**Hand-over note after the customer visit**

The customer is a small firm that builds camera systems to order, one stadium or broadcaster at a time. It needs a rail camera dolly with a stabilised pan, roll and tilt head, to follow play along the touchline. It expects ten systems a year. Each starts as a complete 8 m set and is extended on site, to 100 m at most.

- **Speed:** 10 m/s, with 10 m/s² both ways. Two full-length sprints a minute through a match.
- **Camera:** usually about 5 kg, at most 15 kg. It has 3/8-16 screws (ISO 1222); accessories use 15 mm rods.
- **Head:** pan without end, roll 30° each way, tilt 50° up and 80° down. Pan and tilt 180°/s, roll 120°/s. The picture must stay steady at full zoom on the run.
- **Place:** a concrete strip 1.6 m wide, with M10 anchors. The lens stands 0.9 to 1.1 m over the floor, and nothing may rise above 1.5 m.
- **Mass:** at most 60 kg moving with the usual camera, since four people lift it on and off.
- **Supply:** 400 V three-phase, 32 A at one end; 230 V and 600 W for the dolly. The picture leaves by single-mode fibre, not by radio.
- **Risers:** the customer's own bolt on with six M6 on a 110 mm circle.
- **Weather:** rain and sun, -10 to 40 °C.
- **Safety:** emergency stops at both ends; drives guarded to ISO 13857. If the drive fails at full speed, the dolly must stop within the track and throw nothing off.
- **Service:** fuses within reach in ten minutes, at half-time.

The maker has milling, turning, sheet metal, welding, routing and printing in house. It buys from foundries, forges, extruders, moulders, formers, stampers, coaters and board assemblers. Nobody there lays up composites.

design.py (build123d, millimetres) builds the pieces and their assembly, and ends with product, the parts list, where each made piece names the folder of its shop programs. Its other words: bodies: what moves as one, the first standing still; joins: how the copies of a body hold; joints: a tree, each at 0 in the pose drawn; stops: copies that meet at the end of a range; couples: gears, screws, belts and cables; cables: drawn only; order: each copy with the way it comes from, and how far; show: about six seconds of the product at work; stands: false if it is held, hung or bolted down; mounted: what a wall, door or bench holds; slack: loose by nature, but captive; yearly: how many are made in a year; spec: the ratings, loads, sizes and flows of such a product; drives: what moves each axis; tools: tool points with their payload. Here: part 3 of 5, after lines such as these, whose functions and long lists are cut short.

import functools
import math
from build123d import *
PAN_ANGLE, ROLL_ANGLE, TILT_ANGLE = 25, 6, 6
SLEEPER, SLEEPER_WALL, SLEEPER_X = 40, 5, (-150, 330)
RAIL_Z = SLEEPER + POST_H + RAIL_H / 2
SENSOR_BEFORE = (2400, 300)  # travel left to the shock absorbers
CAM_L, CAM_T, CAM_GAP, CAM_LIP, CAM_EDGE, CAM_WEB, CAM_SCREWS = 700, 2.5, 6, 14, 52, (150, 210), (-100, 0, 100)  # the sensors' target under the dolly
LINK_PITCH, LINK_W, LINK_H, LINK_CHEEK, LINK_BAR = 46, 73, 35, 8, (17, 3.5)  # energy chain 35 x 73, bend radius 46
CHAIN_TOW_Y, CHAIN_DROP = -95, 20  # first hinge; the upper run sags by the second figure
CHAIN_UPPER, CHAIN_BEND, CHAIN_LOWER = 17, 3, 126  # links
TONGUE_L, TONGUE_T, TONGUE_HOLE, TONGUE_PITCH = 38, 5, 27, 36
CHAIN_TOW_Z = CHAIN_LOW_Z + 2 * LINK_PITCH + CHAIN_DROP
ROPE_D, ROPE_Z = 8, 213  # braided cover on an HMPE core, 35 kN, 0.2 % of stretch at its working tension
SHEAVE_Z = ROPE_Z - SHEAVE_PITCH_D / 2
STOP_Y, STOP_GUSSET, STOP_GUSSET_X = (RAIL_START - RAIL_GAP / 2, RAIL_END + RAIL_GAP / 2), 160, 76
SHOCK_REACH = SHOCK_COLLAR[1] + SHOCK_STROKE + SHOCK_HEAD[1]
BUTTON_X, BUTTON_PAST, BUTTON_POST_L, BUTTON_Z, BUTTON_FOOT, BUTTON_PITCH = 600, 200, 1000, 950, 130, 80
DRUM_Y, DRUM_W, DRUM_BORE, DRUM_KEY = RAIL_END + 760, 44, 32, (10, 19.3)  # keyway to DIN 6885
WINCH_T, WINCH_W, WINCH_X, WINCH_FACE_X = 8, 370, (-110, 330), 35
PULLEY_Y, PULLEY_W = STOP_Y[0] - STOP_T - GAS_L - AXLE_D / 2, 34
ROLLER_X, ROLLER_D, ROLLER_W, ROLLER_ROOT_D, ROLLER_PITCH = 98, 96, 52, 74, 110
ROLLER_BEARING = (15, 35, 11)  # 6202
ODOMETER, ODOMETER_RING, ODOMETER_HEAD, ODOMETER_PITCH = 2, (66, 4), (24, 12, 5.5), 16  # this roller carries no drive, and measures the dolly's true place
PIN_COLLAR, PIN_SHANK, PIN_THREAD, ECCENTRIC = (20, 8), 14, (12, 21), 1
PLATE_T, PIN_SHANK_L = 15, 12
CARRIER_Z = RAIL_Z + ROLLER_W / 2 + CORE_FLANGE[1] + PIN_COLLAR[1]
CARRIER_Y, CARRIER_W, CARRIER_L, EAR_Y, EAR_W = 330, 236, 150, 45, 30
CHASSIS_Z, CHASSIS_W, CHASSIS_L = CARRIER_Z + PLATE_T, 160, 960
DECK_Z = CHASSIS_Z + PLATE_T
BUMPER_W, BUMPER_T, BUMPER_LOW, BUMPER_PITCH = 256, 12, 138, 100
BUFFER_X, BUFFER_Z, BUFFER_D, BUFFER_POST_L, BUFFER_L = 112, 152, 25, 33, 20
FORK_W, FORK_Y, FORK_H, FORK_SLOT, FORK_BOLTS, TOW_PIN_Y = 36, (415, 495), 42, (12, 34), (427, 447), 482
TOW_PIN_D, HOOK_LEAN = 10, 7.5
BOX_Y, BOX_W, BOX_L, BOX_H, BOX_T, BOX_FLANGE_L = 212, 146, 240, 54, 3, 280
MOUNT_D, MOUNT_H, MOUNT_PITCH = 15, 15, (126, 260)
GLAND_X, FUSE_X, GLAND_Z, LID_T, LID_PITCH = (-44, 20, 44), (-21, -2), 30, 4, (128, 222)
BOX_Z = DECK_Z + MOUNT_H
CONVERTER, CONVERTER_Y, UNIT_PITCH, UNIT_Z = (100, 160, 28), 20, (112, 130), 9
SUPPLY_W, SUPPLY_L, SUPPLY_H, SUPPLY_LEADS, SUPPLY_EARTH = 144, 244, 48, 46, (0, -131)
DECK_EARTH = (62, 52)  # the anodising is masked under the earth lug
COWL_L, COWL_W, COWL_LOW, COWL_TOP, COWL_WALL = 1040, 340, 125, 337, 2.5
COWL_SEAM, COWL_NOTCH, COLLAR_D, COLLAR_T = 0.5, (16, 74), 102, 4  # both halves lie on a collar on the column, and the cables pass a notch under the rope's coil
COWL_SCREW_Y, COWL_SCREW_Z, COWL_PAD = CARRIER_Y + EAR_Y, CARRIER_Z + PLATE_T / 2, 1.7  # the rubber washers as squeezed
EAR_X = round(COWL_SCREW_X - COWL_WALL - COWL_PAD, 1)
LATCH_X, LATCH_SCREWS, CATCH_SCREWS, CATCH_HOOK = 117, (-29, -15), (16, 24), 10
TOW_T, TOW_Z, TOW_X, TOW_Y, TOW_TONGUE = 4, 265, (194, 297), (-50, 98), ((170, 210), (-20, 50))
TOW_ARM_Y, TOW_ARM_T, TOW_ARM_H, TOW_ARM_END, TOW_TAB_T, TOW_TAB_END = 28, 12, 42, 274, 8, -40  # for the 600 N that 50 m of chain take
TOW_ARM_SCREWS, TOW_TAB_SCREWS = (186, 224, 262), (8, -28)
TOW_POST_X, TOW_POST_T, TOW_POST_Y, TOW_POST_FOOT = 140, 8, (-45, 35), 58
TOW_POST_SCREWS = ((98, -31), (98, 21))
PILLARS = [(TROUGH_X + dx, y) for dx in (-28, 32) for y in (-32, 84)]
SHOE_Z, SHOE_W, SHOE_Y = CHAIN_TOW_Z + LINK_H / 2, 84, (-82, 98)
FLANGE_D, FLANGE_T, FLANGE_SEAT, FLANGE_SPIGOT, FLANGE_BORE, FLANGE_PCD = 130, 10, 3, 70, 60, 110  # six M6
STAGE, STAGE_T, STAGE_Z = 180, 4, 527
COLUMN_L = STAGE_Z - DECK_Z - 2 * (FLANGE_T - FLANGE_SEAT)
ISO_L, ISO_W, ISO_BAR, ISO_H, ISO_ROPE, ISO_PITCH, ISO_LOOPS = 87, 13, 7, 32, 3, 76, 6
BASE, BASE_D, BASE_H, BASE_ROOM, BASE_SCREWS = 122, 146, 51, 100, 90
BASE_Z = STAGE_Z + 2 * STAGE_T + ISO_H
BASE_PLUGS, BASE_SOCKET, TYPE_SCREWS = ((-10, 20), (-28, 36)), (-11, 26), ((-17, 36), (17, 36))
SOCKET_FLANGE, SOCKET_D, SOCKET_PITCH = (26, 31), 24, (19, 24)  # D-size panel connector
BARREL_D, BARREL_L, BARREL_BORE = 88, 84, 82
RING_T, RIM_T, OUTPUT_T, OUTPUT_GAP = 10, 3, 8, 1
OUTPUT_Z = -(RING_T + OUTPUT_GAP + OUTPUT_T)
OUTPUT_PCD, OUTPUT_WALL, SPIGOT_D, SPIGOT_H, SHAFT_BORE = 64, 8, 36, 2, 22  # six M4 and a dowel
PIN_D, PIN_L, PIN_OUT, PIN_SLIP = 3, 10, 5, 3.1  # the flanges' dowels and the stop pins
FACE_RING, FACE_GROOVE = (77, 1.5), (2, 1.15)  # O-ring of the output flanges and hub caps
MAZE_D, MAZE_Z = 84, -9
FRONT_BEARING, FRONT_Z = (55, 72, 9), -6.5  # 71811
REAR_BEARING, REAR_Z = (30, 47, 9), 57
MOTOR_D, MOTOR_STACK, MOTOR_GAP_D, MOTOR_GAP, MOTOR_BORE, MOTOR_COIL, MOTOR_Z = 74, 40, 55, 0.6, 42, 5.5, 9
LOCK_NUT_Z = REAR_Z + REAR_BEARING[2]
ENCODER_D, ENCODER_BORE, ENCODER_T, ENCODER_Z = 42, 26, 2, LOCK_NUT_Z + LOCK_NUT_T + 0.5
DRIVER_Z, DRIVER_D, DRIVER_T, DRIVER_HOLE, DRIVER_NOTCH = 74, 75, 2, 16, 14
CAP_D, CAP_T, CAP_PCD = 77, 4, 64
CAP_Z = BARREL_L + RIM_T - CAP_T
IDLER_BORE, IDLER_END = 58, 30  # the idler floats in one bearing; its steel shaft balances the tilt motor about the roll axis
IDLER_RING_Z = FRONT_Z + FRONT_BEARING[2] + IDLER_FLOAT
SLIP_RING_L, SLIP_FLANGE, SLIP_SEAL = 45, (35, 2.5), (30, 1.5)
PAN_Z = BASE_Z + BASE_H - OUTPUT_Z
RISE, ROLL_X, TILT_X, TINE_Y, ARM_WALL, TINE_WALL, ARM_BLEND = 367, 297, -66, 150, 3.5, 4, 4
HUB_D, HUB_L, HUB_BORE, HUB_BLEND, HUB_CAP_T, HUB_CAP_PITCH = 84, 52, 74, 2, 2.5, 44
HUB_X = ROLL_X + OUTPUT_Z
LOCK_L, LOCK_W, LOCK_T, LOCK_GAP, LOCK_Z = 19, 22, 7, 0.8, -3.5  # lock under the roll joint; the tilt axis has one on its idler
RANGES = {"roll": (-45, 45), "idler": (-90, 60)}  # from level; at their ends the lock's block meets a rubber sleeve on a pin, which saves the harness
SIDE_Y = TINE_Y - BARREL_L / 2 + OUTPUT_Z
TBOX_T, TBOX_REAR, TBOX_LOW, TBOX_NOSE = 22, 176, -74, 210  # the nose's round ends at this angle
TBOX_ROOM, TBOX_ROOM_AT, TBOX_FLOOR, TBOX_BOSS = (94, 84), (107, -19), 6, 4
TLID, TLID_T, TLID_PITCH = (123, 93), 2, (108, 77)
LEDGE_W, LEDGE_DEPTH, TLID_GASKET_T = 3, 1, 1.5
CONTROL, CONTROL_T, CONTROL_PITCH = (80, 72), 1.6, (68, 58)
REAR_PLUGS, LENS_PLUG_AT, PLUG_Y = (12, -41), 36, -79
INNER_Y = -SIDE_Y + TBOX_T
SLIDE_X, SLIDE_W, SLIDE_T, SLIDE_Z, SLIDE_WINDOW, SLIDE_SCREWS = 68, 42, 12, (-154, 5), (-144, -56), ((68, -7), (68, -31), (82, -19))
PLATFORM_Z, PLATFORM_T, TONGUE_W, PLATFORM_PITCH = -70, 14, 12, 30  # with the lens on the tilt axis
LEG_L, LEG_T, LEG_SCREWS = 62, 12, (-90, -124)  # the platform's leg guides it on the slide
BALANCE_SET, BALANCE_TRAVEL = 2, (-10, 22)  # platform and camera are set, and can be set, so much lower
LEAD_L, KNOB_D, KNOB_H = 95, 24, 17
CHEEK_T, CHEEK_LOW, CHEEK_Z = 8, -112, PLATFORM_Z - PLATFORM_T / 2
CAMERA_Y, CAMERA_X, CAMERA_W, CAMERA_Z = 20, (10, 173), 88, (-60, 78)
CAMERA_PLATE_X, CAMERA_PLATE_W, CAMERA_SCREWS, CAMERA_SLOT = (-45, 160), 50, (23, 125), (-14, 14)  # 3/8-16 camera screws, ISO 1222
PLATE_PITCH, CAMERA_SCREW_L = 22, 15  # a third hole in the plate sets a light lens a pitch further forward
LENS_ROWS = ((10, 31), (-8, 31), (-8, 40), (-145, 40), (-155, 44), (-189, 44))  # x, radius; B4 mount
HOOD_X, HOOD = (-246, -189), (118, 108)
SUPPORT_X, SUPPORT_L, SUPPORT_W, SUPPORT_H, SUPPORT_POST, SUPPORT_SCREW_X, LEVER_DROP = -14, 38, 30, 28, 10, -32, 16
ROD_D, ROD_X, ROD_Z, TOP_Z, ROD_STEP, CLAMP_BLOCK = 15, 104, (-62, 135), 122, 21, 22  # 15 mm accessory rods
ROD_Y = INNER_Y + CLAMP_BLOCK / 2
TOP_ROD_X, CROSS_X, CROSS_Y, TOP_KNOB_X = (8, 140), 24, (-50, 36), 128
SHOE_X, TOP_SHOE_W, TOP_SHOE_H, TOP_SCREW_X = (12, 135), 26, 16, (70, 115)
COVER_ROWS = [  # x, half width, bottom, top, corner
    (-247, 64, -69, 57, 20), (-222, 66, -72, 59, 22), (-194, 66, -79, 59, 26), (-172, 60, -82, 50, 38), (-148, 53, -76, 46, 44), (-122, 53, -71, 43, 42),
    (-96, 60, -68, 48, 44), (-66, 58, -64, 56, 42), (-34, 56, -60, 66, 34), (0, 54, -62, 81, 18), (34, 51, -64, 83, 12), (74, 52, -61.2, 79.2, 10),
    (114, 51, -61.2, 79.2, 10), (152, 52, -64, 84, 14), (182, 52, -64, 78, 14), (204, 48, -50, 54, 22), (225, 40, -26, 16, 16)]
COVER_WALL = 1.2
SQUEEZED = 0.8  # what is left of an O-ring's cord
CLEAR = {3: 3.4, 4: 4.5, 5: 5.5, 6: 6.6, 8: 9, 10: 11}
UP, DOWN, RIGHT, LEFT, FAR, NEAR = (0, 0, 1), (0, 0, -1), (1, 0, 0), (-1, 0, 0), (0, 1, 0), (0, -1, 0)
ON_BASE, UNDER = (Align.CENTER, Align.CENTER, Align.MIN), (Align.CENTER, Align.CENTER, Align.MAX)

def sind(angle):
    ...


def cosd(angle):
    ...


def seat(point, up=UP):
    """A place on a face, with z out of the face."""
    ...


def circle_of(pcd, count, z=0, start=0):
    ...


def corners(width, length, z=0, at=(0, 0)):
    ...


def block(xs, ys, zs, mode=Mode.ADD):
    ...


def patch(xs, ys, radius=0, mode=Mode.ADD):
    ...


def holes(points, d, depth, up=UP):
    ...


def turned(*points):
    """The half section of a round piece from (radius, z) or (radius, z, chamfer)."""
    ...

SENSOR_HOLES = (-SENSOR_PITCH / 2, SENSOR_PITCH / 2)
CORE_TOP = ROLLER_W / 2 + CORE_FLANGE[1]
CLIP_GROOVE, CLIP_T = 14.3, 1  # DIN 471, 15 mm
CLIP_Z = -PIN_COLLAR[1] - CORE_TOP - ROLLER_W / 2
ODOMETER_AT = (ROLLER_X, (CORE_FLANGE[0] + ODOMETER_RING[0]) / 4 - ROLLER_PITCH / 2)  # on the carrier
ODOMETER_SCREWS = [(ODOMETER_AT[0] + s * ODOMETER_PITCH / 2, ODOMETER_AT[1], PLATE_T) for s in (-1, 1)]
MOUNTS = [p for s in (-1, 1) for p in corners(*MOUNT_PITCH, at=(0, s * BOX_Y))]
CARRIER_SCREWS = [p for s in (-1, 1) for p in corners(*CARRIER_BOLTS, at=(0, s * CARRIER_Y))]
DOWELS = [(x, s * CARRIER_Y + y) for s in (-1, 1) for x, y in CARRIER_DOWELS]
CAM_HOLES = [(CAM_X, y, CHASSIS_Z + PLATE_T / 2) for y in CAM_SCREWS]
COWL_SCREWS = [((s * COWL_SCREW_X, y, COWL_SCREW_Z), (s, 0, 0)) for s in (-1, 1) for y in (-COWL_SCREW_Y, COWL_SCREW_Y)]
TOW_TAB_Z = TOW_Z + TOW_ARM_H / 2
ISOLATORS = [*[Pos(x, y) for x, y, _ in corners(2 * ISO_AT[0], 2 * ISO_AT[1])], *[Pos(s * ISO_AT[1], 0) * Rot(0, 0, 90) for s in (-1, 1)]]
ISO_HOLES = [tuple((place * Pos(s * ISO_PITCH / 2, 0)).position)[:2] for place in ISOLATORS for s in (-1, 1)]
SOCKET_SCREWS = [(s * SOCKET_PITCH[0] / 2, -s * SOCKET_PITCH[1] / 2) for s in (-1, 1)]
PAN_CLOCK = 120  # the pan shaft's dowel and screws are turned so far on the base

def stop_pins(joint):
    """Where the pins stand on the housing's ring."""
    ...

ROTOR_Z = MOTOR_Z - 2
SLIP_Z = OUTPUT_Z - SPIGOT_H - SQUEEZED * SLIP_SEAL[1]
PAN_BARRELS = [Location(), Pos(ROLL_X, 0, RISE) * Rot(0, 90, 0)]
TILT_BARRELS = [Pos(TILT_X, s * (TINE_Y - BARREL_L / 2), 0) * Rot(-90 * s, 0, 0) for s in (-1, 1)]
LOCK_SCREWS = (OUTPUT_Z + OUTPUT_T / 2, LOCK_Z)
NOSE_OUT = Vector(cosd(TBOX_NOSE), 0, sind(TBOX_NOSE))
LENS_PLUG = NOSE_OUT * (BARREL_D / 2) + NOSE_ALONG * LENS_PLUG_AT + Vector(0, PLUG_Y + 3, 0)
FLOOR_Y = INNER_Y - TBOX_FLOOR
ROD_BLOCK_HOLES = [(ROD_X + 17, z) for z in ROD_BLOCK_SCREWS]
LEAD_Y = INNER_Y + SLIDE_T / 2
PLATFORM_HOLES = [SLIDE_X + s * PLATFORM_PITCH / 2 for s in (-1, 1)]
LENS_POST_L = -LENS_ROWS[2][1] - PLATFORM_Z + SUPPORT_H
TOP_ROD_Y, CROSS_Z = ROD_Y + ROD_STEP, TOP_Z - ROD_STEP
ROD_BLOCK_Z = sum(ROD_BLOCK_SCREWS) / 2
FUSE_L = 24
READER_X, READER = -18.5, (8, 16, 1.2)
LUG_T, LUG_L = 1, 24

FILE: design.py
@functools.cache
def chain_link(tongue=None):
    """From its outer cheeks' hinge at the origin to its inner cheeks' hinge along +y; an end link has a tongue at (y, z)."""
    r, outer, (bar, thick) = LINK_H / 2, LINK_W / 2, LINK_BAR
    with BuildPart() as link:
        for s in (-1, 1):
            for x, own, other in ((outer, 0, LINK_PITCH), (outer - LINK_CHEEK / 2, LINK_PITCH, 0)):
                with BuildSketch(Plane.YZ.offset(s * x)):
                    patch((0, LINK_PITCH), (-r, r))
                    with Locations((own, 0)):
                        Circle(r)
                    with Locations((other, 0)):
                        Circle(r + 0.6, mode=Mode.SUBTRACT)
                extrude(amount=LINK_CHEEK / 2, dir=(-s, 0, 0))
        inner = outer - LINK_CHEEK
        for z in (-r, r - thick):
            with BuildSketch(Plane.XY.offset(z)):
                patch((-inner, inner), (LINK_PITCH / 2 - bar / 2, LINK_PITCH / 2 + bar / 2))
                with Locations(*[(s * (inner - 6), LINK_PITCH / 2) for s in (-1, 0, 1)]):
                    Rectangle(4, 8, mode=Mode.SUBTRACT)  # for dividers, and for a screwdriver to lift the bar
            extrude(amount=thick)
        if tongue:
            y, z = tongue
            with BuildSketch(Plane.XY.offset(z)):
                patch((LINK_CHEEK / 2 - outer, outer - LINK_CHEEK / 2), (y - math.copysign(8, y - 1), y + math.copysign(TONGUE_L, y - 1)))
                with Locations(*[(s * TONGUE_PITCH / 2, y + math.copysign(TONGUE_HOLE, y - 1)) for s in (-1, 1)]):
                    Circle(CLEAR[5] / 2, mode=Mode.SUBTRACT)
            extrude(amount=TONGUE_T)
    return link.part


def chain_places():
    """A place for each link, from the towed end round the bend to the fixed end."""
    sag = math.degrees(math.asin(CHAIN_DROP / (CHAIN_UPPER * LINK_PITCH - LINK_PITCH)))
    headings = [180] + [180 + sag] * (CHAIN_UPPER - 1) + [180 + 180 * (k + 0.5) / CHAIN_BEND for k in range(CHAIN_BEND)] + [0] * CHAIN_LOWER
    y, z, places = CHAIN_TOW_Y, CHAIN_TOW_Z, []
    for heading in headings:
        places.append(Pos(0, y, z) * Rot(heading, 0, 0))
        y, z = y + LINK_PITCH * cosd(heading), z + LINK_PITCH * sind(heading)
    return places


def chain_run(links, places):
    return Part([(at * link).solid() for at, link in zip(places, links)])


def make_chain_upper_run():
    return chain_run([chain_link((0, -LINK_H / 2)), *[chain_link()] * (CHAIN_UPPER + CHAIN_BEND - 1)], chain_places())


def make_chain_lower_run():
    return chain_run([*[chain_link()] * (CHAIN_LOWER - 1), chain_link((LINK_PITCH, -LINK_H / 2))], chain_places()[-CHAIN_LOWER:])


def make_cable_clamp():
    """Clips over a link's upper bar and grips both cables."""
    bar, thick = LINK_BAR
    with BuildPart() as clamp:
        with BuildSketch(Plane.YZ):
            patch((-bar / 2 - 5, bar / 2 + 5), (-thick - 8, 4), 2.5)
            patch((-bar / 2 - 0.1, bar / 2 + 0.1), (-thick - 0.1, 0), mode=Mode.SUBTRACT)
            patch((0.7 - bar / 2, bar / 2 - 0.7), (-thick - 8, 0), mode=Mode.SUBTRACT)
        extrude(amount=14, both=True)
        Box(3.9, 7.9, thick, align=UNDER)
    return clamp.part


SNAP_HOOK_L = 100  # length over all
SNAP_HOOK_WIRE = 10  # wire diameter
SNAP_HOOK_WIDE = 50  # width of the wide end
SNAP_HOOK_EYE = 15  # inner width of the narrow end
SNAP_HOOK_LOW = 16.5  # height of the gate's rivet
SNAP_HOOK_TIP = 55.0  # height of the hook's end, where the gate closes


def make_snap_hook_hook():
    small, big = (SNAP_HOOK_EYE + SNAP_HOOK_WIRE) / 2, (SNAP_HOOK_WIDE - SNAP_HOOK_WIRE) / 2  # radii of the two ends, to the wire's middle
    high = SNAP_HOOK_L - 1.5 * SNAP_HOOK_WIRE - big
    turn = 180 + 2 * math.degrees(math.atan2(big - small, high - SNAP_HOOK_EYE / 2))
    with BuildPart() as hook:
        with BuildLine(Plane.XZ):  # from the gate's tip over the wide end, down the back and round to the rivet
            Line((small, SNAP_HOOK_TIP), (small, high))
            top = CenterArc((small - big, high), big, 0, turn)
            end = CenterArc((0, SNAP_HOOK_EYE / 2), small, turn, 360 - turn)
            Line(top @ 1, end @ 0)
            Line(end @ 1, (small, SNAP_HOOK_LOW + SNAP_HOOK_WIRE / 2))
        with BuildSketch(Plane((small, 0, SNAP_HOOK_LOW + SNAP_HOOK_WIRE / 2))):
            Circle(SNAP_HOOK_WIRE / 2)
        sweep()
        with Locations(*[(small, s * SNAP_HOOK_WIRE * 0.68, z) for s in (-1, 1) for z in (SNAP_HOOK_LOW + SNAP_HOOK_WIRE * 0.25, SNAP_HOOK_TIP - SNAP_HOOK_WIRE * 0.1)]):
            Box(2 * SNAP_HOOK_WIRE, SNAP_HOOK_WIRE, 2 * SNAP_HOOK_WIRE, mode=Mode.SUBTRACT)  # both ends are flattened, to go into the gate's forks
        with Locations((small - 0.83 * SNAP_HOOK_WIRE, 0, SNAP_HOOK_TIP + 0.45 * SNAP_HOOK_WIRE)):
            Box(2 * SNAP_HOOK_WIRE, SNAP_HOOK_WIRE, 0.44 * SNAP_HOOK_WIRE, mode=Mode.SUBTRACT)  # the notch that holds the gate's pin under load
        with Locations(Location((small, 0, SNAP_HOOK_LOW), (90, 0, 0))):
            Cylinder(0.175 * SNAP_HOOK_WIRE + 0.05, SNAP_HOOK_WIRE, mode=Mode.SUBTRACT)
    return hook.part


def make_snap_hook_gate():
    with BuildPart() as gate:
        with Locations(((SNAP_HOOK_EYE + SNAP_HOOK_WIRE) / 2, 0, SNAP_HOOK_LOW)):
            with Locations((0, 0, -SNAP_HOOK_WIRE / 2)):
                Cylinder(SNAP_HOOK_WIRE / 2, SNAP_HOOK_TIP - SNAP_HOOK_LOW + 1.34 * SNAP_HOOK_WIRE, align=(Align.CENTER, Align.CENTER, Align.MIN))
            Box(2 * SNAP_HOOK_WIRE, 0.4 * SNAP_HOOK_WIRE, 1.56 * SNAP_HOOK_WIRE, mode=Mode.SUBTRACT)  # fork round the rivet
            with Locations((0, 0, SNAP_HOOK_TIP - SNAP_HOOK_LOW - 0.15 * SNAP_HOOK_WIRE)):
                Box(2 * SNAP_HOOK_WIRE, 0.4 * SNAP_HOOK_WIRE, 2 * SNAP_HOOK_WIRE, align=(Align.CENTER, Align.CENTER, Align.MIN), mode=Mode.SUBTRACT)  # fork round the hook's end
            with Locations(Location((0, 0, 0), (90, 0, 0))):
                Cylinder(0.175 * SNAP_HOOK_WIRE, SNAP_HOOK_WIRE)  # rivet
            with Locations(Location((0, 0, SNAP_HOOK_TIP - SNAP_HOOK_LOW + 0.45 * SNAP_HOOK_WIRE), (90, 0, 0))):
                Cylinder(0.15 * SNAP_HOOK_WIRE, SNAP_HOOK_WIRE * 0.95)  # pin that hooks into the notch
    return gate.part


def box_foot():
    with BuildPart() as foot:
        with BuildSketch():
            RectangleRounded(BOX_W, BOX_FLANGE_L, 6)
        extrude(amount=BOX_T)
        holes(corners(*MOUNT_PITCH, BOX_T), CLEAR[4], BOX_T)
    return foot.part


def make_power_supply():
    """Potted, with no fan; its ribbed case gives 30 W to the air that passes under the open cowl."""
    with BuildPart() as supply:
        add(box_foot())
        block((-SUPPLY_W / 2, SUPPLY_W / 2), (-SUPPLY_L / 2, SUPPLY_L / 2), (0, SUPPLY_H))
        with Locations((0, 0, SUPPLY_H)):
            with GridLocations(12, 1, 11, 1):
                Box(7, SUPPLY_L, 8, align=UNDER, mode=Mode.SUBTRACT)
        with Locations(seat((SUPPLY_LEADS, -SUPPLY_L / 2, SUPPLY_H / 2), NEAR)):
            Cylinder(7, 12, align=ON_BASE)  # strain relief of the output lead
        with Locations((*SUPPLY_EARTH, 0)):
            Cylinder(5, 4, align=UNDER)
        holes([(*SUPPLY_EARTH, BOX_T)], 6, BOX_T + 4)
        holes([(-SUPPLY_LEADS, -SUPPLY_L / 2, SUPPLY_H / 2)], 12, 8, NEAR)
    return supply.part


def make_electronics_box():
    """Its supplier drills the end wall."""
    with BuildPart() as box:
        add(box_foot())
        with BuildSketch():
            RectangleRounded(BOX_W, BOX_L, 6)
            RectangleRounded(BOX_W - 2 * BOX_T, BOX_L - 2 * BOX_T, 3, mode=Mode.SUBTRACT)
            with GridLocations(*LID_PITCH, 2, 2):
                RectangleRounded(14, 14, 3)
        extrude(amount=BOX_H)
        with Locations(*corners(*UNIT_PITCH, at=(0, CONVERTER_Y))):
            Cylinder(5, UNIT_Z, align=ON_BASE)
        holes(corners(*UNIT_PITCH, UNIT_Z, (0, CONVERTER_Y)), 4, UNIT_Z - BOX_T)
        holes(corners(*LID_PITCH, BOX_H), 4, 12)
        for xs, d in ((GLAND_X, 16.3), (FUSE_X, 12.3)):
            holes([(x, -BOX_L / 2, GLAND_Z) for x in xs], d, BOX_T, NEAR)
    return box.part


def make_box_lid():
    """With its gasket foamed in."""
    with BuildPart() as lid:
        with BuildSketch():
            RectangleRounded(BOX_W, BOX_L, 6)
        extrude(amount=LID_T)
        holes(corners(*LID_PITCH, LID_T), CLEAR[4], LID_T)
    return lid.part


def make_buffer_stud():
    with BuildPart() as stud:
        revolve(turned((0, -18), (3, -18, 0.5), (3, 0), (BUFFER_D / 2, 0), (BUFFER_D / 2, 2), (0, 2)), Axis.Z)
    return stud.part


def make_buffer_rubber():
    with BuildPart() as rubber:
        revolve(turned((0, 2), (BUFFER_D / 2 - 0.5, 2), (BUFFER_D / 2 - 0.5, BUFFER_L, 2.5), (0, BUFFER_L)), Axis.Z)
    return rubber.part


def make_box_mount():
    with BuildPart() as mount:
        Cylinder(MOUNT_D / 2, MOUNT_H, align=ON_BASE)
        Cylinder(2, 10, align=UNDER)
        holes([(0, 0, MOUNT_H)], 4, 5)
    return mount.part


def make_fibre_converter():
    """A low case with four sockets toward -y."""
    width, length, high = CONVERTER
    with BuildPart() as unit:
        block((-width / 2, width / 2), (17 - length / 2, length / 2), (0, high))
        Box(UNIT_PITCH[0] + 10, length, 1.5, align=ON_BASE)
        with Locations((0, 9 - length / 2, 0)):
            with GridLocations(width / 5, 1, 4, 1):
                Box(width / 5 - 2, 16, high - 12, align=ON_BASE)
        holes(corners(*UNIT_PITCH, 1.5), CLEAR[4], 1.5)
    return unit.part


@functools.cache
def gland(d, flats, high):
    with BuildPart() as body:
        revolve(turned((d / 4, -8), (d / 2, -8), (d / 2, 5.5), (0.53 * flats, 5.5), (0.53 * flats, high, 2.5), (d / 4, high)), Axis.Z)
        with BuildSketch():
            RegularPolygon(flats / 2, 6, major_radius=False)
            Circle(d / 4, mode=Mode.SUBTRACT)
        extrude(amount=3.5)
    return body.part


POWER_PLUG_L = 45


def power_plug():
    """Keyed plug in its M12 panel socket."""
    with BuildPart() as plug:
        revolve(turned((0, -8), (6, -8), (6, 0), (8, 0), (8, 3), (6.5, 3), (6.5, 6), (8, 6), (8, 18), (7, 19), (7, 34), (4, POWER_PLUG_L), (0, POWER_PLUG_L)), Axis.Z)
    return plug.part


def make_breather():
    with BuildPart() as breather:
        revolve(turned((0, -8), (4, -8), (4, 0), (6, 0), (6, 4), (7, 4), (7, 16), (2.5, 40, 0.8), (0, 40)), Axis.Z)
    return breather.part


LINE_PLUG_L = 36


def make_line_plug():
    with BuildPart() as plug:
        revolve(turned((0, 0), (2.5, 0), (3.2, 8), (4, 8), (4, 20), (3.4, 20), (3.4, 22), (4, 22), (4, LINE_PLUG_L, 1), (0, LINE_PLUG_L)), Axis.Z)
    return plug.part


PLUG_L = 42


def make_plug():
    """Push-pull plug in its M8 socket."""
    with BuildPart() as plug:
        revolve(turned((0, -8), (4, -8), (4, 0), (6, 0), (6, 2), (4.8, 2), (4.8, 6), (5.5, 6), (5.5, 19), (4.5, 20), (4.5, 27), (3.5, 27), (2.4, PLUG_L), (0, PLUG_L)), Axis.Z)
    return plug.part


def make_service_socket():
    with BuildPart() as socket:
        with BuildSketch():
            RectangleRounded(*SOCKET_FLANGE, 3.5)
        extrude(amount=2)
        revolve(turned((0, -18), (SOCKET_D / 2 - 0.2, -18), (SOCKET_D / 2 - 0.2, 2), (11, 2), (11, 3.5, 1), (0, 3.5)), Axis.Z)
        holes([(x, y, 2) for x, y in SOCKET_SCREWS], CLEAR[3], 2)
    return socket.part


def make_isolator():
    """Two clamp bars and a coil of wire rope."""
    r = (ISO_H - ISO_BAR) / 2
    with BuildPart() as isolator:
        for z in (0, ISO_H - ISO_BAR):
            block((-ISO_L / 2, ISO_L / 2), (-ISO_W / 2, ISO_W / 2), (z, z + ISO_BAR))
        with Locations(*[Location((10.5 * (k + 0.5 - ISO_LOOPS / 2), 0, ISO_H / 2), (0, 104, 0)) for k in range(ISO_LOOPS)]):
            Torus(r, ISO_ROPE / 2)
        holes([(s * ISO_PITCH / 2, 0, ISO_H) for s in (-1, 1)], 5, ISO_H)
    return isolator.part


def make_camera():
    with BuildPart() as camera:
        block(CAMERA_X, (-CAMERA_W / 2, CAMERA_W / 2), CAMERA_Z)
        fillet(edges(), 7)
        holes([(x, 0, CAMERA_Z[0]) for x in CAMERA_SCREWS], 9.525, 6.5, DOWN)
        holes([(x, 0, CAMERA_Z[1]) for x in TOP_SCREW_X], 6, 10)
        with Locations(*[seat((CAMERA_X[1], y, z), RIGHT) for y in (-20, 20) for z in (-12, 8)]):
            Cylinder(5, 12, align=ON_BASE)  # power, control and video sockets
    return camera.part


def make_lens():
    with BuildPart() as lens:
        with BuildSketch():
            Polygon((LENS_ROWS[0][0], 0), *LENS_ROWS, (LENS_ROWS[-1][0], 0), align=None)
        revolve(axis=Axis.X)
        with BuildSketch(Plane.YZ.offset(HOOD_X[0])):
            RectangleRounded(*HOOD, 20)
        extrude(amount=HOOD_X[1] - HOOD_X[0] - 12)
        with Locations(seat((HOOD_X[1], 0, 0), LEFT)):
            Cone(LENS_ROWS[-1][1], HOOD[1] / 2 - 2, 12, align=ON_BASE)
        with BuildSketch(Plane.YZ.offset(HOOD_X[0])):
            RectangleRounded(HOOD[0] - 6, HOOD[1] - 6, 17)
        extrude(amount=38, mode=Mode.SUBTRACT)
        with BuildSketch(Plane.YZ.offset(-105)):
            patch((20, 50), (-22, 30), 12)  # zoom and focus drive
        extrude(amount=85)
    return lens.part


def cover_body(inset):
    with BuildPart() as body:
        for k, (x, half, low, high, corner) in enumerate(COVER_ROWS):
            past = {0: -1, len(COVER_ROWS) - 1: 0.5}.get(k, 0) * bool(inset)
            with BuildSketch(Plane.YZ.offset(x + past)):
                patch((inset - half, half - inset), (low + inset, high - inset), corner - inset)
        loft(ruled=True)
    return body.part


def make_rain_cover():
    """Open at both ends, over the camera plate and round the top shoe; a flap with a fastener closes its seam."""
    with BuildPart() as cover:
        add(cover_body(0))
        with BuildSketch(Plane.XZ):
            Polygon((-212, -68), (-206, -106), (-130, -74), (-130, -66), align=None)
        extrude(amount=1.5, both=True)
        add(cover_body(COVER_WALL), mode=Mode.SUBTRACT)
        block(CAMERA_PLATE_X, (-CAMERA_PLATE_W / 2, CAMERA_PLATE_W / 2), (-100, -40), Mode.SUBTRACT)
        block(SHOE_X, (-TOP_SHOE_W / 2, TOP_SHOE_W / 2), (70, 120), Mode.SUBTRACT)
    return cover.part


def make_camera_screw():
    with BuildPart() as screw:
        revolve(turned((0, -CAMERA_SCREW_L), (9.525 / 2, -CAMERA_SCREW_L, 0.8), (9.525 / 2, 0), (8, 0), (8, 4, 1), (0, 4)), Axis.Z)
        block((-0.8, 0.8), (-8, 8), (2, 4), Mode.SUBTRACT)
    return screw.part


def make_index_plunger():
    """Drawn back in its rest position; let go, its pin drops into the housing's ring."""
    with BuildPart() as plunger:
        revolve(turned((0, -6), (2, -6, 0.4), (2, 0), (3.5, 0), (3.5, 5, 0.8), (0, 5)), Axis.Z)
    return plunger.part


def make_clamping_lever():
    with BuildPart() as lever:
        revolve(turned((0, -12), (2.5, -12, 0.5), (2.5, 0), (5.5, 0), (5.5, 20, 1.5), (0, 20)), Axis.Z)
        with BuildSketch(Plane.XY.offset(14)):
            with Locations((14, 0)):
                SlotCenterToCenter(28, 8)
        extrude(amount=5)
    return lever.part


# ================================================================ where everything sits, in the order in which it is put together
# Lock nuts and screws without a stop nut go in with threadlocker, which also seals their threads; it is no join here
PLACES, BODIES, JOINS, ORDER, STANDARD = {}, {"frame": []}, [], [], {}


def rounded(vector):
    return [round(v, 6) for v in Vector(vector)]


def way(frame, direction=UP):
    return rounded((frame * Pos(direction)).position - frame.position)


def spot(frame, point=(0, 0, 0)):
    return rounded((frame * Pos(point)).position)


def place(name, body, *places):
    """Adds copies of a piece to a body and gives their names."""
    known = PLACES.setdefault(name, [])
    names = [f"{name}-{len(known) + k + 1}" for k in range(len(places))]
    known.extend(places)
    BODIES.setdefault(body, []).extend(names)
    return names


def put(steps, names, direction=None, travel=0, **words):
    steps.append({"put": names, **({"from": list(direction), "travel": travel} if direction else {}), **words})
    return names


def fit(steps, name, body, places, travel, along=UP, singly=False):
    """Puts copies in, each from the given side of its own axes."""
    if singly:
        return [fit(steps, name, body, [p], travel, along)[0] for p in places]
    names = place(name, body, *places)
    for direction in sorted({tuple(way(p, along)) for p in places}):
        put(steps, [n for n, p in zip(names, places) if tuple(way(p, along)) == direction], direction, travel)
    return names


def fasten(steps, standard, d, length, body, places, travel=0, singly=False):
    """Screws, or nuts if they have no length."""
    size = f"M{d}x{length}" if length else f"M{d}"
    name = {"ISO4762": "Cap screw", "ISO7380": "Button screw", "ISO10642": "Sunk screw", "ISO4026": "Set screw", "ROD": "Threaded rod", "ISO4032": "Nut", "ISO7040": "Stop nut"}[standard] + " " + size
    STANDARD[name] = {"bought": f"{standard} {size}", "finish": "stainless steel"}
    return fit(steps, name, body, places, travel or (length or 3 * d) + 2, singly=singly)


def group(name):
    ORDER.append({"group": name, "steps": []})
    return ORDER[-1]["steps"]


def join(kind, these, those):
    JOINS.extend([a, b, kind] for a, b in zip(these, those * len(these) if len(those) == 1 else those))


def seats(points, up=UP, frame=Location()):
    return [frame * seat(p, up) for p in points]


def flat(origin, x_dir, z_dir):
    return Plane(origin, x_dir=x_dir, z_dir=z_dir).location


def bearing(steps, name, inner_body, outer_body, at, direction, travel):
    return put(steps, place(f"{name} inner ring", inner_body, at) + place(f"{name} outer ring", outer_body, at), direction, travel)


ENDS = [Rot(0, 0, 180), Location()]  # the near and the far end of the dolly
HOOKS = ["near hook", "far hook"]
PAN = Rot(0, 0, PAN_ANGLE) * Pos(0, 0, PAN_Z)
ROLL = PAN * Pos(0, 0, RISE) * Rot(ROLL_ANGLE, 0, 0)
TILT = ROLL * Pos(TILT_X, 0, 0) * Rot(0, -TILT_ANGLE, 0)
LOAD = TILT * Pos(0, 0, -BALANCE_SET)  # platform, camera and top clamp, as balanced
CAMERA = LOAD * Pos(0, CAMERA_Y, 0)
CARTRIDGES = {  # housing's body and place, shaft's body and place
    "pan": ("pan arm", PAN * PAN_BARRELS[0], "dolly", Pos(0, 0, PAN_Z) * Rot(0, 0, PAN_CLOCK)),
    "roll": ("pan arm", PAN * PAN_BARRELS[1], "fork", ROLL * Pos(ROLL_X, 0, 0) * Rot(0, 90, 0)),
    "tilt": ("fork", ROLL * TILT_BARRELS[0], "cradle", TILT * Pos(-TILT_X, 0, 0) * TILT_BARRELS[0]),
    "idler": ("fork", ROLL * TILT_BARRELS[1], "cradle", TILT * Pos(-TILT_X, 0, 0) * TILT_BARRELS[1])}
ROLLERS = [(x, y + (ECCENTRIC if x > 0 else 0)) for s in (-1, 1) for x, y, _ in corners(2 * ROLLER_X, ROLLER_PITCH, at=(0, s * CARRIER_Y))]
GEAR = flat((WINCH_FACE_X + WINCH_T, DRUM_Y, SHEAVE_Z), NEAR, LEFT)
AXLE = Pos(0, PULLEY_Y, SHEAVE_Z) * Rot(0, 90, 0)
STOPS = [Pos(0, y, 0) * end for y, end in zip(STOP_Y, ENDS)]
BUTTON_POSTS = [stop * Pos(BUTTON_X, BUTTON_PAST, WINCH_T) for stop in STOPS]
BUTTONS = [post * flat((SLEEPER / 2, 0, BUTTON_Z), UP, RIGHT) for post in BUTTON_POSTS]
BOXES = [end * Pos(0, BOX_Y, BOX_Z) for end in ENDS]
BUFFER_Y = CHASSIS_L / 2 + BUMPER_T + BUFFER_POST_L + BUFFER_L
TRAVEL = [y - s * (SHOCK_REACH + BUFFER_Y) for y, s in zip(STOP_Y, (-1, 1))]
SENSOR_Y = sorted(y + s * (CAM_L / 2 - before) for y, s in zip(TRAVEL, (-1, 1)) for before in SENSOR_BEFORE)
SPARE_PLUG, LENS_LEAD_PLUG = seat((134, -80, COWL_TOP + 3), (5, -38, -1)), CAMERA * Pos(-122, -58, -12)
EARS = [seat((math.copysign(EAR_X, x), y, z), out) for (x, y, z), out in COWL_SCREWS]
END_STOPS = {}  # each limited axis of the head: its lock and the two sleeves that it meets


def build_motor_housing(joint):
    """End shield and rear bearing are pressed in while the housing stands on the anvil."""
    housed, outer, turning, _ = CARTRIDGES[joint]
    steps, up, motor = group(f"{joint} housing"), way(outer), outer * Pos(0, 0, MOTOR_Z)
    housing = put(steps, place("Motor housing", housed, outer))
    stator = place("Motor stator", housed, motor)
    put(steps, stator + place("Motor windings", housed, motor), up, 88)
    join("glue", stator, housing)
    shield = fit(steps, "End shield", housed, [outer], 34)
    rings = bearing(steps, "Rear bearing", turning, housed, outer * Pos(0, 0, REAR_Z), up, 32)
    join("press", shield + rings[1:], housing + shield)
    return housing


def build_cartridge(joint):
    """The housing is warmed to 60 C and slips over the front bearing; a pilot in the shaft's bore keeps the rotor off the stator on the way."""
    housed, outer, turning, inner = CARTRIDGES[joint]
    up, driven = way(outer), joint != "idler"
    housing = build_motor_housing(joint) if driven else place("Idler housing", housed, outer)
    steps = group(f"{joint} cartridge")
    shaft = put(steps, place("Joint shaft" if driven else "Idler shaft", turning, inner))
    join("glue", fit(steps, "Face seal", turning, [inner * Pos(0, 0, MAZE_Z)], 85), shaft)
    rings = bearing(steps, "Front bearing" if driven else "Idler bearing", turning, housed, outer * Pos(0, 0, FRONT_Z), up, 82)
    if not driven:
        fit(steps, "Idler ring", turning, [inner * Pos(0, 0, IDLER_RING_Z)], IDLER_END)
        put(steps, housing, up, 85)
    join("press", rings[1:], housing)
    if driven:
        join("press", rings[:1] + fit(steps, "Pin", turning, [inner * seat((-OUTPUT_PCD / 2, 0, OUTPUT_Z + PIN_L - PIN_OUT), DOWN)], PIN_L), shaft)
        join("glue", fit(steps, "Motor rotor", turning, [inner * Pos(0, 0, ROTOR_Z)], 88), shaft)
        put(steps, [f"@{joint} housing"], up, 85)
        fit(steps, "Lock nut", turning, [inner * Pos(0, 0, LOCK_NUT_Z)], 24)
        join("glue", fit(steps, "Encoder ring", turning, [inner * Pos(0, 0, ENCODER_Z)], 20), shaft)
        fit(steps, "Lower standoff", housed, seats(circle_of(CAP_PCD, 4, LOCK_NUT_Z, 45), UP, outer), 30)
        aside = []
        board = put(aside, place("Driver board", housed, outer * Pos(0, 0, DRIVER_Z)))
        join("solder", fit(aside, "Encoder reader", housed, [outer * Pos(READER_X, 0, DRIVER_Z)], 5, DOWN), board)
        ORDER.insert(-1, {"group": f"{joint} driver", "steps": aside})
        put(steps, [f"@{joint} driver"], up, 18)
        fit(steps, "Upper standoff", housed, seats(circle_of(CAP_PCD, 4, DRIVER_Z + DRIVER_T, 45), UP, outer), 22)
    fit(steps, "Face O-ring", turning, [inner * Pos(0, 0, OUTPUT_Z + FACE_GROOVE[1] / 2)], 5, DOWN)
    if joint in RANGES:
        pins = fit(steps, "Pin", housed, [outer * at * Pos(0, 0, PIN_OUT - PIN_L) for at in stop_pins(joint)], PIN_L)
        sleeves = fit(steps, "Stop sleeve", housed, [outer * at for at in stop_pins(joint)], PIN_L)
        join("press", pins + sleeves, housing * 2 + pins)
        END_STOPS[joint] = fit(steps, "Joint lock", turning, [inner], 10, RIGHT) + sleeves
        fasten(steps, "ISO4762", 4, 12, turning, [inner * seat((BARREL_D / 2 + LOCK_T, 0, LOCK_SCREWS[0]), RIGHT)])
        fit(steps, "Index plunger", turning, [inner * seat((BARREL_D / 2 + LOCK_T, 0, LOCK_SCREWS[1]), RIGHT)], 10)
    return steps, housing


def close_cartridge(steps, joint, housing, arm):
    housed, outer, _, _ = CARTRIDGES[joint]
    join("glue", housing, arm)
    join("glue", fit(steps, "Rim ring", housed, [outer * Pos(0, 0, BARREL_L)], 6), housing)
    put(steps, [f"@{joint} cap"], way(outer), 8)
    fit(steps, "Sunk sealing screw", housed, seats(circle_of(CAP_PCD, 4, CAP_Z + CAP_T, 45), UP, outer), 10)


def flange_screws(steps, joint):
    _, _, turning, inner = CARTRIDGES[joint]
    places = seats(circle_of(OUTPUT_PCD, 6, OUTPUT_Z - OUTPUT_WALL, 30), DOWN, inner)
    if joint in ("roll", "tilt"):  # under a hub cap
        fasten(steps, "ISO4762", 4, 16, turning, places)
    else:
        fit(steps, "Sealing screw M4x16", turning, places, 18)


def hub_cap(steps, body, at, length):
    fit(steps, "Face O-ring", body, [at * Pos(0, 0, FACE_GROOVE[1] / 2)], 5)
    fit(steps, "Hub cap", body, [at], 5)
    fit(steps, f"Sealing screw M3x{length}", body, [at * Pos(s * HUB_CAP_PITCH / 2, 0, HUB_CAP_T) for s in (-1, 1)], length + 2)

def build_tilt_side():
    steps = group("tilt side")
    box = put(steps, place("Tilt box", "cradle", TILT))
    fit(steps, "Balance slide", "cradle", [TILT], 10, FAR)
    fit(steps, "Rod block", "cradle", [TILT], 10, FAR)
    fit(steps, "Button sealing screw", "cradle", seats([(x, FLOOR_Y, z) for x, z in (*SLIDE_SCREWS, *ROD_BLOCK_HOLES)], NEAR, TILT), 34)
    board = TILT * flat((TBOX_ROOM_AT[0], FLOOR_Y - TBOX_BOSS, TBOX_ROOM_AT[1]), RIGHT, NEAR)
    fit(steps, "Control board", "cradle", [board], 16)
    fasten(steps, "ISO4762", 3, 6, "cradle", seats(corners(*CONTROL_PITCH, CONTROL_T), UP, board), 20)
    lid = TILT * flat((TBOX_ROOM_AT[0], -SIDE_Y, TBOX_ROOM_AT[1]), RIGHT, NEAR)
    join("glue", fit(steps, "Tilt gasket", "cradle", [lid * Pos(0, 0, -LEDGE_DEPTH)], 5), box)
    fit(steps, "Tilt lid", "cradle", [lid], 5)
    fasten(steps, "ISO7380", 4, 8, "cradle", seats(corners(*TLID_PITCH, TLID_T), UP, lid))
    fit(steps, "Plug", "cradle", [*seats([(TBOX_REAR, PLUG_Y, z) for z in REAR_PLUGS], RIGHT, TILT), TILT * seat(LENS_PLUG, NOSE_OUT)], 12)
    fit(steps, "Platform", "cradle", [LOAD], 15, FAR)
    put(steps, place("Stop nut M6", "cradle", TILT * Pos(SLIDE_X, LEAD_Y, SLIDE_WINDOW[0]) * Rot(0, 0, 90)), way(TILT, FAR), 15)
    lead = fasten(steps, "ROD", 6, LEAD_L, "cradle", [TILT * seat((SLIDE_X, LEAD_Y, SLIDE_Z[0] - 10), DOWN)])
    join("glue", fit(steps, "Balance knob", "cradle", [TILT * seat((SLIDE_X, LEAD_Y, SLIDE_Z[0]), DOWN)], 14), lead)
    fasten(steps, "ISO4762", 5, 20, "cradle", seats([(x, INNER_Y, z) for x in PLATFORM_HOLES for z in LEG_SCREWS], NEAR, LOAD))


def build_payload():
    steps = group("payload")
    put(steps, place("Camera plate", "cradle", LOAD))
    fit(steps, "Lens support", "cradle", [LOAD], 10, DOWN)
    fasten(steps, "ISO4762", 4, 16, "cradle", seats([(SUPPORT_SCREW_X, CAMERA_Y + s * 8, CAMERA_Z[0]) for s in (-1, 1)], UP, LOAD))
    put(steps, place("Camera", "cradle", CAMERA) + place("Lens", "cradle", CAMERA), way(TILT), 20)
    fit(steps, "Camera screw", "cradle", seats([(x, 0, PLATFORM_Z) for x in CAMERA_SCREWS], DOWN, CAMERA), 22)
    fit(steps, "Lens post", "cradle", [CAMERA * Pos(SUPPORT_X, 0, PLATFORM_Z - SUPPORT_H)], LENS_POST_L + 5, DOWN)
    fit(steps, "Clamping lever", "cradle", [CAMERA * flat((SUPPORT_X, -SUPPORT_POST / 2 - 12, PLATFORM_Z - LEVER_DROP), (-cosd(30), 0, -sind(30)), NEAR)], 14)
    fit(steps, "Top shoe", "cradle", [LOAD], 10)
    fasten(steps, "ISO4762", 6, 25, "cradle", seats([(x, 0, CAMERA_Z[1] + TOP_SHOE_H) for x in TOP_SCREW_X], UP, CAMERA))
    put(steps, place("Rain cover", "cradle", CAMERA), in_place="opened")  # wrapped round and closed by its flap


def build_top_clamp(steps):
    grip = ROD_D / 2
    fit(steps, "Upright rod", "cradle", [LOAD * Pos(ROD_X, ROD_Y, ROD_Z[0])], 120)
    fasten(steps, "ISO4762", 5, 20, "cradle", [TILT * seat((ROD_X + grip + 20, ROD_Y, ROD_BLOCK_Z), RIGHT)])
    fit(steps, "Corner clamp", "cradle", [LOAD], 30)
    fit(steps, "Cross rod", "cradle", [LOAD * seat((CROSS_X, CROSS_Y[0], CROSS_Z), FAR)], 80)
    fit(steps, "Cross clamp", "cradle", [LOAD], 35, NEAR)
    fit(steps, "Top rod", "cradle", [LOAD * seat((TOP_ROD_X[0], TOP_ROD_Y, TOP_Z), RIGHT)], 135)
    fasten(steps, "ISO4026", 5, 6, "cradle", [LOAD * seat((ROD_X, ROD_Y - grip - 6, TOP_Z), NEAR), LOAD * seat((CROSS_X - grip - 6, TOP_ROD_Y, CROSS_Z), LEFT)], 10)
    fit(steps, "Thumb screw", "cradle", seats([(x, y, z + grip + 8) for x, y, z in ((TOP_KNOB_X, TOP_ROD_Y, TOP_Z), (CROSS_X, TOP_ROD_Y, TOP_Z), (CROSS_X, CAMERA_Y, CROSS_Z))], UP, LOAD), 12)


def build_slip_ring(steps):
    """Lead and fibre are drawn up through the board first; the fork then goes down beside them, onto the rotor's flats."""
    ring = Pos(0, 0, PAN_Z + SLIP_Z)
    fit(steps, "Slip ring O-ring", "dolly", [ring * Pos(0, 0, SQUEEZED * SLIP_SEAL[1] / 2)], 5, DOWN)
    put(steps, place("Slip ring", "dolly", ring) + place("Slip ring rotor", "pan arm", PAN * Pos(0, 0, SLIP_Z)), DOWN, 60)
    fit(steps, "Base block", "dolly", [Pos(0, 0, BASE_Z)], 20, DOWN)
    flange_screws(steps, "pan")
    fit(steps, "Slip ring fork", "pan arm", [PAN], 65)


def build_head():
    housings = {}
    for joint, (housed, outer, _, inner) in CARTRIDGES.items():
        steps = group(f"{joint} cap")
        put(steps, place("Joint cap", housed, outer * Pos(0, 0, CAP_Z)))
        fit(steps, "Cap O-ring", housed, [outer * Pos(0, 0, CAP_Z + CAP_T / 2)], 6, DOWN)
        steps, housings[joint] = build_cartridge(joint)
        if joint == "idler":
            fit(steps, "Idler cheek", "cradle", [TILT], 6, NEAR)
            flange_screws(steps, joint)
    build_tilt_side()
    build_payload()
    steps, out, across = group("head"), BARREL_L + RIM_T + 3, way(ROLL, NEAR)
    arm = put(steps, place("Pan arm", "pan arm", PAN))
    for joint in ("pan", "roll"):
        put(steps, [f"@{joint} cartridge"], way(CARTRIDGES[joint][1], DOWN), out)
        if joint == "pan":
            build_slip_ring(steps)
        close_cartridge(steps, joint, housings[joint], arm)
    fork = fit(steps, "Fork", "fork", [ROLL], 10, LEFT)
    flange_screws(steps, "roll")
    hub_cap(steps, "fork", ROLL * flat((HUB_X - HUB_L, 0, 0), UP, LEFT), 50)
    put(steps, ["@tilt cartridge"], path=[way(ROLL, (0, out, 0)), way(ROLL, (0, 0, 100))])
    close_cartridge(steps, "tilt", housings["tilt"], fork)
    put(steps, ["@tilt side"], path=[way(ROLL, (0, PIN_OUT + 1, 0)), way(TILT, (0, 0, 230))])
    flange_screws(steps, "tilt")
    hub_cap(steps, "cradle", TILT * flat((0, INNER_Y, 0), RIGHT, FAR), 20)
    put(steps, ["@idler cartridge"], turn={"at": spot(TILT), "axis": across, "angle": -90}, path=[way(ROLL, (0, -out, 0)), way(TILT, (0, 0, 220))])
    close_cartridge(steps, "idler", housings["idler"], fork)
    fasten(steps, "ISO4762", 5, 20, "cradle", seats([(x, SIDE_Y, CHEEK_Z) for x in PLATFORM_HOLES], FAR, LOAD))
    base = Pos(0, 0, BASE_Z)
    for name, (y, z) in zip(("Plug", "Breather"), BASE_PLUGS):
        fit(steps, name, "dolly", [base * seat((-BASE / 2, y, z), LEFT)], 12)
    socket = base * flat((BASE_SOCKET[0], -BASE / 2, BASE_SOCKET[1]), RIGHT, NEAR)
    fit(steps, "Service socket", "dolly", [socket], 22)
    fasten(steps, "ISO7380", 3, 6, "dolly", seats([(x, y, 2) for x, y in SOCKET_SCREWS], UP, socket) + seats([(BASE / 2, y, z) for y, z in TYPE_SCREWS], RIGHT, base))
    aside = []
    put(aside, place("Upper stage plate", "dolly", Pos(0, 0, BASE_Z - STAGE_T)))
    glands(aside, "Head plug", [seat((0, 0, BASE_Z - STAGE_T), DOWN)], STAGE_T)
    ORDER.insert(-1, {"group": "head plate", "steps": aside})
    put(steps, ["@head plate"], DOWN, 10)
    fasten(steps, "ISO4762", 5, 12, "dolly", seats(corners(BASE_SCREWS, BASE_SCREWS, BASE_Z - STAGE_T), DOWN))


def build_roller(number, x, y):
    steps, body, at = group(f"roller {number}"), f"roller {number}", Pos(x, y, RAIL_Z)
    core = put(steps, place("Roller core", body, at))
    join("press", fit(steps, "Roller tyre", body, [at], ROLLER_W + 2, DOWN), core)
    if number == ODOMETER:
        join("press", fit(steps, "Odometer ring", body, [at * Pos(0, 0, ROLLER_W / 2)], 8), core)
    lower = bearing(steps, "Roller bearing", "dolly", body, at * Pos(0, 0, -ROLLER_W / 2), DOWN, 14)
    fit(steps, "Roller spacer", "dolly", [at * Pos(0, 0, ROLLER_BEARING[2] - ROLLER_W / 2)], 46)
    upper = bearing(steps, "Roller bearing", "dolly", body, at * Pos(0, 0, CORE_TOP - ROLLER_BEARING[2]), UP, 14)
    join("press", [lower[1], upper[1]], core)
    fit(steps, "Eccentric pin" if x > 0 else "Concentric pin", "dolly", [Pos(x, y - ECCENTRIC * (x > 0), CARRIER_Z)], 60)
    fit(steps, "Circlip", "dolly", [Pos(x, y, CARRIER_Z + CLIP_Z - CLIP_T)], 6, DOWN)


def glands(steps, name, places, wall, length=10):
    fit(steps, name, "dolly", places, length + 2)
    fit(steps, "Gland nut " + ("M16" if "M16" in name else "M12"), "dolly", [p * seat((0, 0, -wall), DOWN) for p in places], length - 1)


def build_dolly():
    for number, (x, y) in enumerate(ROLLERS, 1):
        build_roller(number, x, y)
    steps, box = group("electronics"), BOXES[0]
    put(steps, place("Electronics box", "dolly", box))
    for name, x in zip(("Head fuse", "Converter fuse"), FUSE_X):
        glands(steps, name, [box * seat((x, -BOX_L / 2, GLAND_Z), NEAR)], BOX_T, FUSE_L + 2)
    glands(steps, "Gland M16", seats([(x, -BOX_L / 2, GLAND_Z) for x in GLAND_X], NEAR, box), BOX_T)
    fit(steps, "Fibre converter", "dolly", [box * Pos(0, CONVERTER_Y, UNIT_Z)], BOX_H)
    fasten(steps, "ISO4762", 4, 6, "dolly", seats(corners(*UNIT_PITCH, UNIT_Z + 1.5, (0, CONVERTER_Y)), UP, box), BOX_H)
    fit(steps, "Box lid", "dolly", [box * Pos(0, 0, BOX_H)], 10)
    fasten(steps, "ISO4762", 4, 12, "dolly", seats(corners(*LID_PITCH, BOX_H + LID_T), UP, box))
    steps, box = group("supply"), BOXES[1]
    put(steps, place("Power supply", "dolly", box))
    fit(steps, "Feed plug", "dolly", [box * seat((-SUPPLY_LEADS, -SUPPLY_L / 2, SUPPLY_H / 2), NEAR)], 12)
    fit(steps, "Earth lug", "dolly", [box * Pos(*SUPPLY_EARTH, BOX_T) * Rot(0, 0, 90)], 10)
    fasten(steps, "ISO7380", 6, 8, "dolly", [box * Pos(*SUPPLY_EARTH, BOX_T + LUG_T)])
    steps = group("column")
    column = put(steps, place("Column tube", "dolly", Pos(0, 0, DECK_Z + FLANGE_T - FLANGE_SEAT)))
    join("weld", fit(steps, "Cowl collar", "dolly", [Pos(0, 0, COWL_TOP - COWL_WALL - COLLAR_T)], COLUMN_L), column)
    join("weld", fit(steps, "Column flange", "dolly", [Pos(0, 0, DECK_Z), Pos(0, 0, STAGE_Z) * Rot(180, 0, 0)], 8, DOWN), column)
    steps = group("tow bracket")
    put(steps, place("Tow plate", "dolly", Pos(0, 0, TOW_Z - TOW_T)))
    fit(steps, "Tow arm", "dolly", [Pos(0, 0, TOW_Z)], 10)
    fasten(steps, "ISO4762", 6, 16, "dolly", seats([(x, TOW_ARM_Y, TOW_Z - TOW_T) for x in TOW_ARM_SCREWS], DOWN))
    fit(steps, "Tow pillar", "dolly", [Pos(x, y, SHOE_Z + TOW_T) for x, y in PILLARS], 10, DOWN)
    fit(steps, "Chain shoe", "dolly", [Pos(0, 0, SHOE_Z)], 10, DOWN)
    fasten(steps, "ISO7380", 5, 12, "dolly", seats([(x, y, TOW_Z) for x, y in PILLARS]) + seats([(x, y, SHOE_Z) for x, y in PILLARS], DOWN))

    steps = group("dolly")
    chassis = put(steps, place("Chassis", "dolly", Pos(0, 0, CHASSIS_Z)))
    join("press", fit(steps, "Dowel", "dolly", [Pos(x, y, CHASSIS_Z - 12) for x, y in DOWELS], 15, DOWN), chassis)
    fit(steps, "Carrier", "dolly", [end * Pos(0, CARRIER_Y, CARRIER_Z) for end in ENDS], 15, DOWN)
    fasten(steps, "ISO4762", 8, 30, "dolly", seats([(x, y, DECK_Z) for x, y, _ in CARRIER_SCREWS]))
    carrier = ENDS[0] * Pos(0, CARRIER_Y, CARRIER_Z)
    fit(steps, "Odometer reader", "dolly", [carrier * Pos(*ODOMETER_AT, 0)], 10, DOWN)
    fasten(steps, "ISO4762", 3, 20, "dolly", seats(ODOMETER_SCREWS, UP, carrier))
    for number in range(len(ROLLERS)):
        put(steps, [f"@roller {number + 1}"], DOWN, 36)
    fasten(steps, "ISO7040", 12, 0, "dolly", seats([(x, y - ECCENTRIC * (x > 0), CHASSIS_Z) for x, y in ROLLERS]))
    fit(steps, "Cam strip", "dolly", [Location()], 100, LEFT)
    fasten(steps, "ISO4762", 5, 12, "dolly", seats(CAM_HOLES, LEFT))
    for end, hook in zip(ENDS, HOOKS):
        bumper = end * flat((0, CHASSIS_L / 2, 0), LEFT, FAR)
        fit(steps, "Bumper", "dolly", [bumper], 10)
        fasten(steps, "ISO4762", 8, 25, "dolly", seats([(s * BUMPER_PITCH / 2, CHASSIS_Z + PLATE_T / 2, BUMPER_T) for s in (-1, 1)], UP, bumper))
        posts = [bumper * Pos(s * BUFFER_X, BUFFER_Z, BUMPER_T) for s in (-1, 1)]
        fit(steps, "Buffer post", "dolly", posts, BUMPER_T + 4)
        for post in posts:
            put(steps, [n for name in ("Buffer stud", "Buffer") for n in place(name, "dolly", post * Pos(0, 0, BUFFER_POST_L))], way(post), 22)
        fit(steps, "Tow fork", "dolly", [end * Pos(0, 0, DECK_Z)], 10)
        fasten(steps, "ISO4762", 8, 45, "dolly", seats([(0, y, DECK_Z + FORK_H - 9) for y in FORK_BOLTS], UP, end), 58)
        hung = end * Pos(0, TOW_PIN_Y, ROPE_Z) * Rot(-HOOK_LEAN, 0, 0) * flat((0, -TOW_PIN_D / 2, 0), DOWN, FAR)
        put(steps, place("Snap hook", hook, hung) + place("Snap hook gate", hook, hung), way(end, FAR), 35)
        fasten(steps, "ISO4762", TOW_PIN_D, 50, "dolly", [end * seat((FORK_W / 2, TOW_PIN_Y, ROPE_Z), RIGHT)])
        fasten(steps, "ISO7040", 10, 0, "dolly", [end * seat((-FORK_W / 2, TOW_PIN_Y, ROPE_Z), LEFT)])
    put(steps, ["@column"], UP, 10)
    fasten(steps, "ISO4762", 6, 20, "dolly", seats(circle_of(FLANGE_PCD, 6, DECK_Z + FLANGE_T)), singly=True)
    fit(steps, "Tow post", "dolly", [Pos(0, 0, DECK_Z)], 10)
    fasten(steps, "ISO4762", 8, 20, "dolly", seats([(x, y, DECK_Z + TOW_POST_T) for x, y in TOW_POST_SCREWS]))
    fit(steps, "Earth lug", "dolly", [Pos(*DECK_EARTH, DECK_Z) * Rot(0, 0, 90)], 10)
    fasten(steps, "ISO4762", 6, 12, "dolly", [Pos(*DECK_EARTH, DECK_Z + LUG_T)])
    fit(steps, "Box mount", "dolly", [Pos(x, y, DECK_Z) for x, y, _ in MOUNTS], 14)
    for unit, box in zip(("electronics", "supply"), BOXES):
        put(steps, [f"@{unit}"], UP, 30)
        fasten(steps, "ISO4762", 4, 6, "dolly", seats(corners(*MOUNT_PITCH, BOX_T), UP, box))
    join("glue", fit(steps, "Rubber washer", "dolly", EARS, 5), ["Carrier-1", "Carrier-2"] * 2)
    put(steps, ["@tow bracket"], RIGHT, 40)
    fasten(steps, "ISO4762", 8, 16, "dolly", seats([(TOW_POST_X + TOW_TAB_T, y, TOW_TAB_Z) for y in TOW_TAB_SCREWS], RIGHT))
    fit(steps, "Lower stage plate", "dolly", [Pos(0, 0, STAGE_Z)], 10)
    fasten(steps, "ISO4762", 6, 25, "dolly", seats(circle_of(FLANGE_PCD, 6, STAGE_Z + STAGE_T)))
    fasten(steps, "ISO7040", 6, 0, "dolly", [Rot(0, 0, 60 * k) * flat((FLANGE_PCD / 2, 0, STAGE_Z - FLANGE_T), FAR, DOWN) for k in range(6)], singly=True)
    fit(steps, "Isolator", "dolly", [Pos(0, 0, STAGE_Z + STAGE_T) * at for at in ISOLATORS], 10)
    fasten(steps, "ISO4762", 5, 10, "dolly", seats([(x, y, STAGE_Z) for x, y in ISO_HOLES], DOWN), singly=True)


def build_cowl():
    for half, fitting, screws in (("Far cowl", "Catch plate", CATCH_SCREWS), ("Near cowl", "Toggle latch", LATCH_SCREWS)):
        steps = group(half.lower())
        put(steps, place(half, "dolly", Location()))
        fit(steps, fitting, "dolly", [Pos(s * LATCH_X, 0, COWL_TOP) for s in (-1, 1)], 10)
        fasten(steps, "ISO7380", 3, 5, "dolly", seats([(s * LATCH_X, y, COWL_TOP - COWL_WALL) for s in (-1, 1) for y in screws], DOWN))
    put(ORDER, ["@far cowl"], path=[[0, 40, 0], [0, 0, 120], [0, 80, 0], [0, 0, 110]])
    put(ORDER, ["@near cowl"], path=[[0, 0, 120], [0, -120, 0], [0, 0, 110]])
    fit(ORDER, "Rubber washer", "dolly", [ear * Pos(0, 0, 2 * COWL_PAD + COWL_WALL - 2) for ear in EARS], 5)
    fasten(ORDER, "ISO7380", 5, 16, "dolly", [ear * Pos(0, 0, 2 * COWL_PAD + COWL_WALL) for ear in EARS])


def end_sensor(steps, at):
    fit(steps, "End sensor", "frame", [at * Rot(0, 0, 90)], 10)
    fasten(steps, "ISO4762", 5, 8, "frame", [at * Pos(0, y, 4) for y in SENSOR_HOLES])
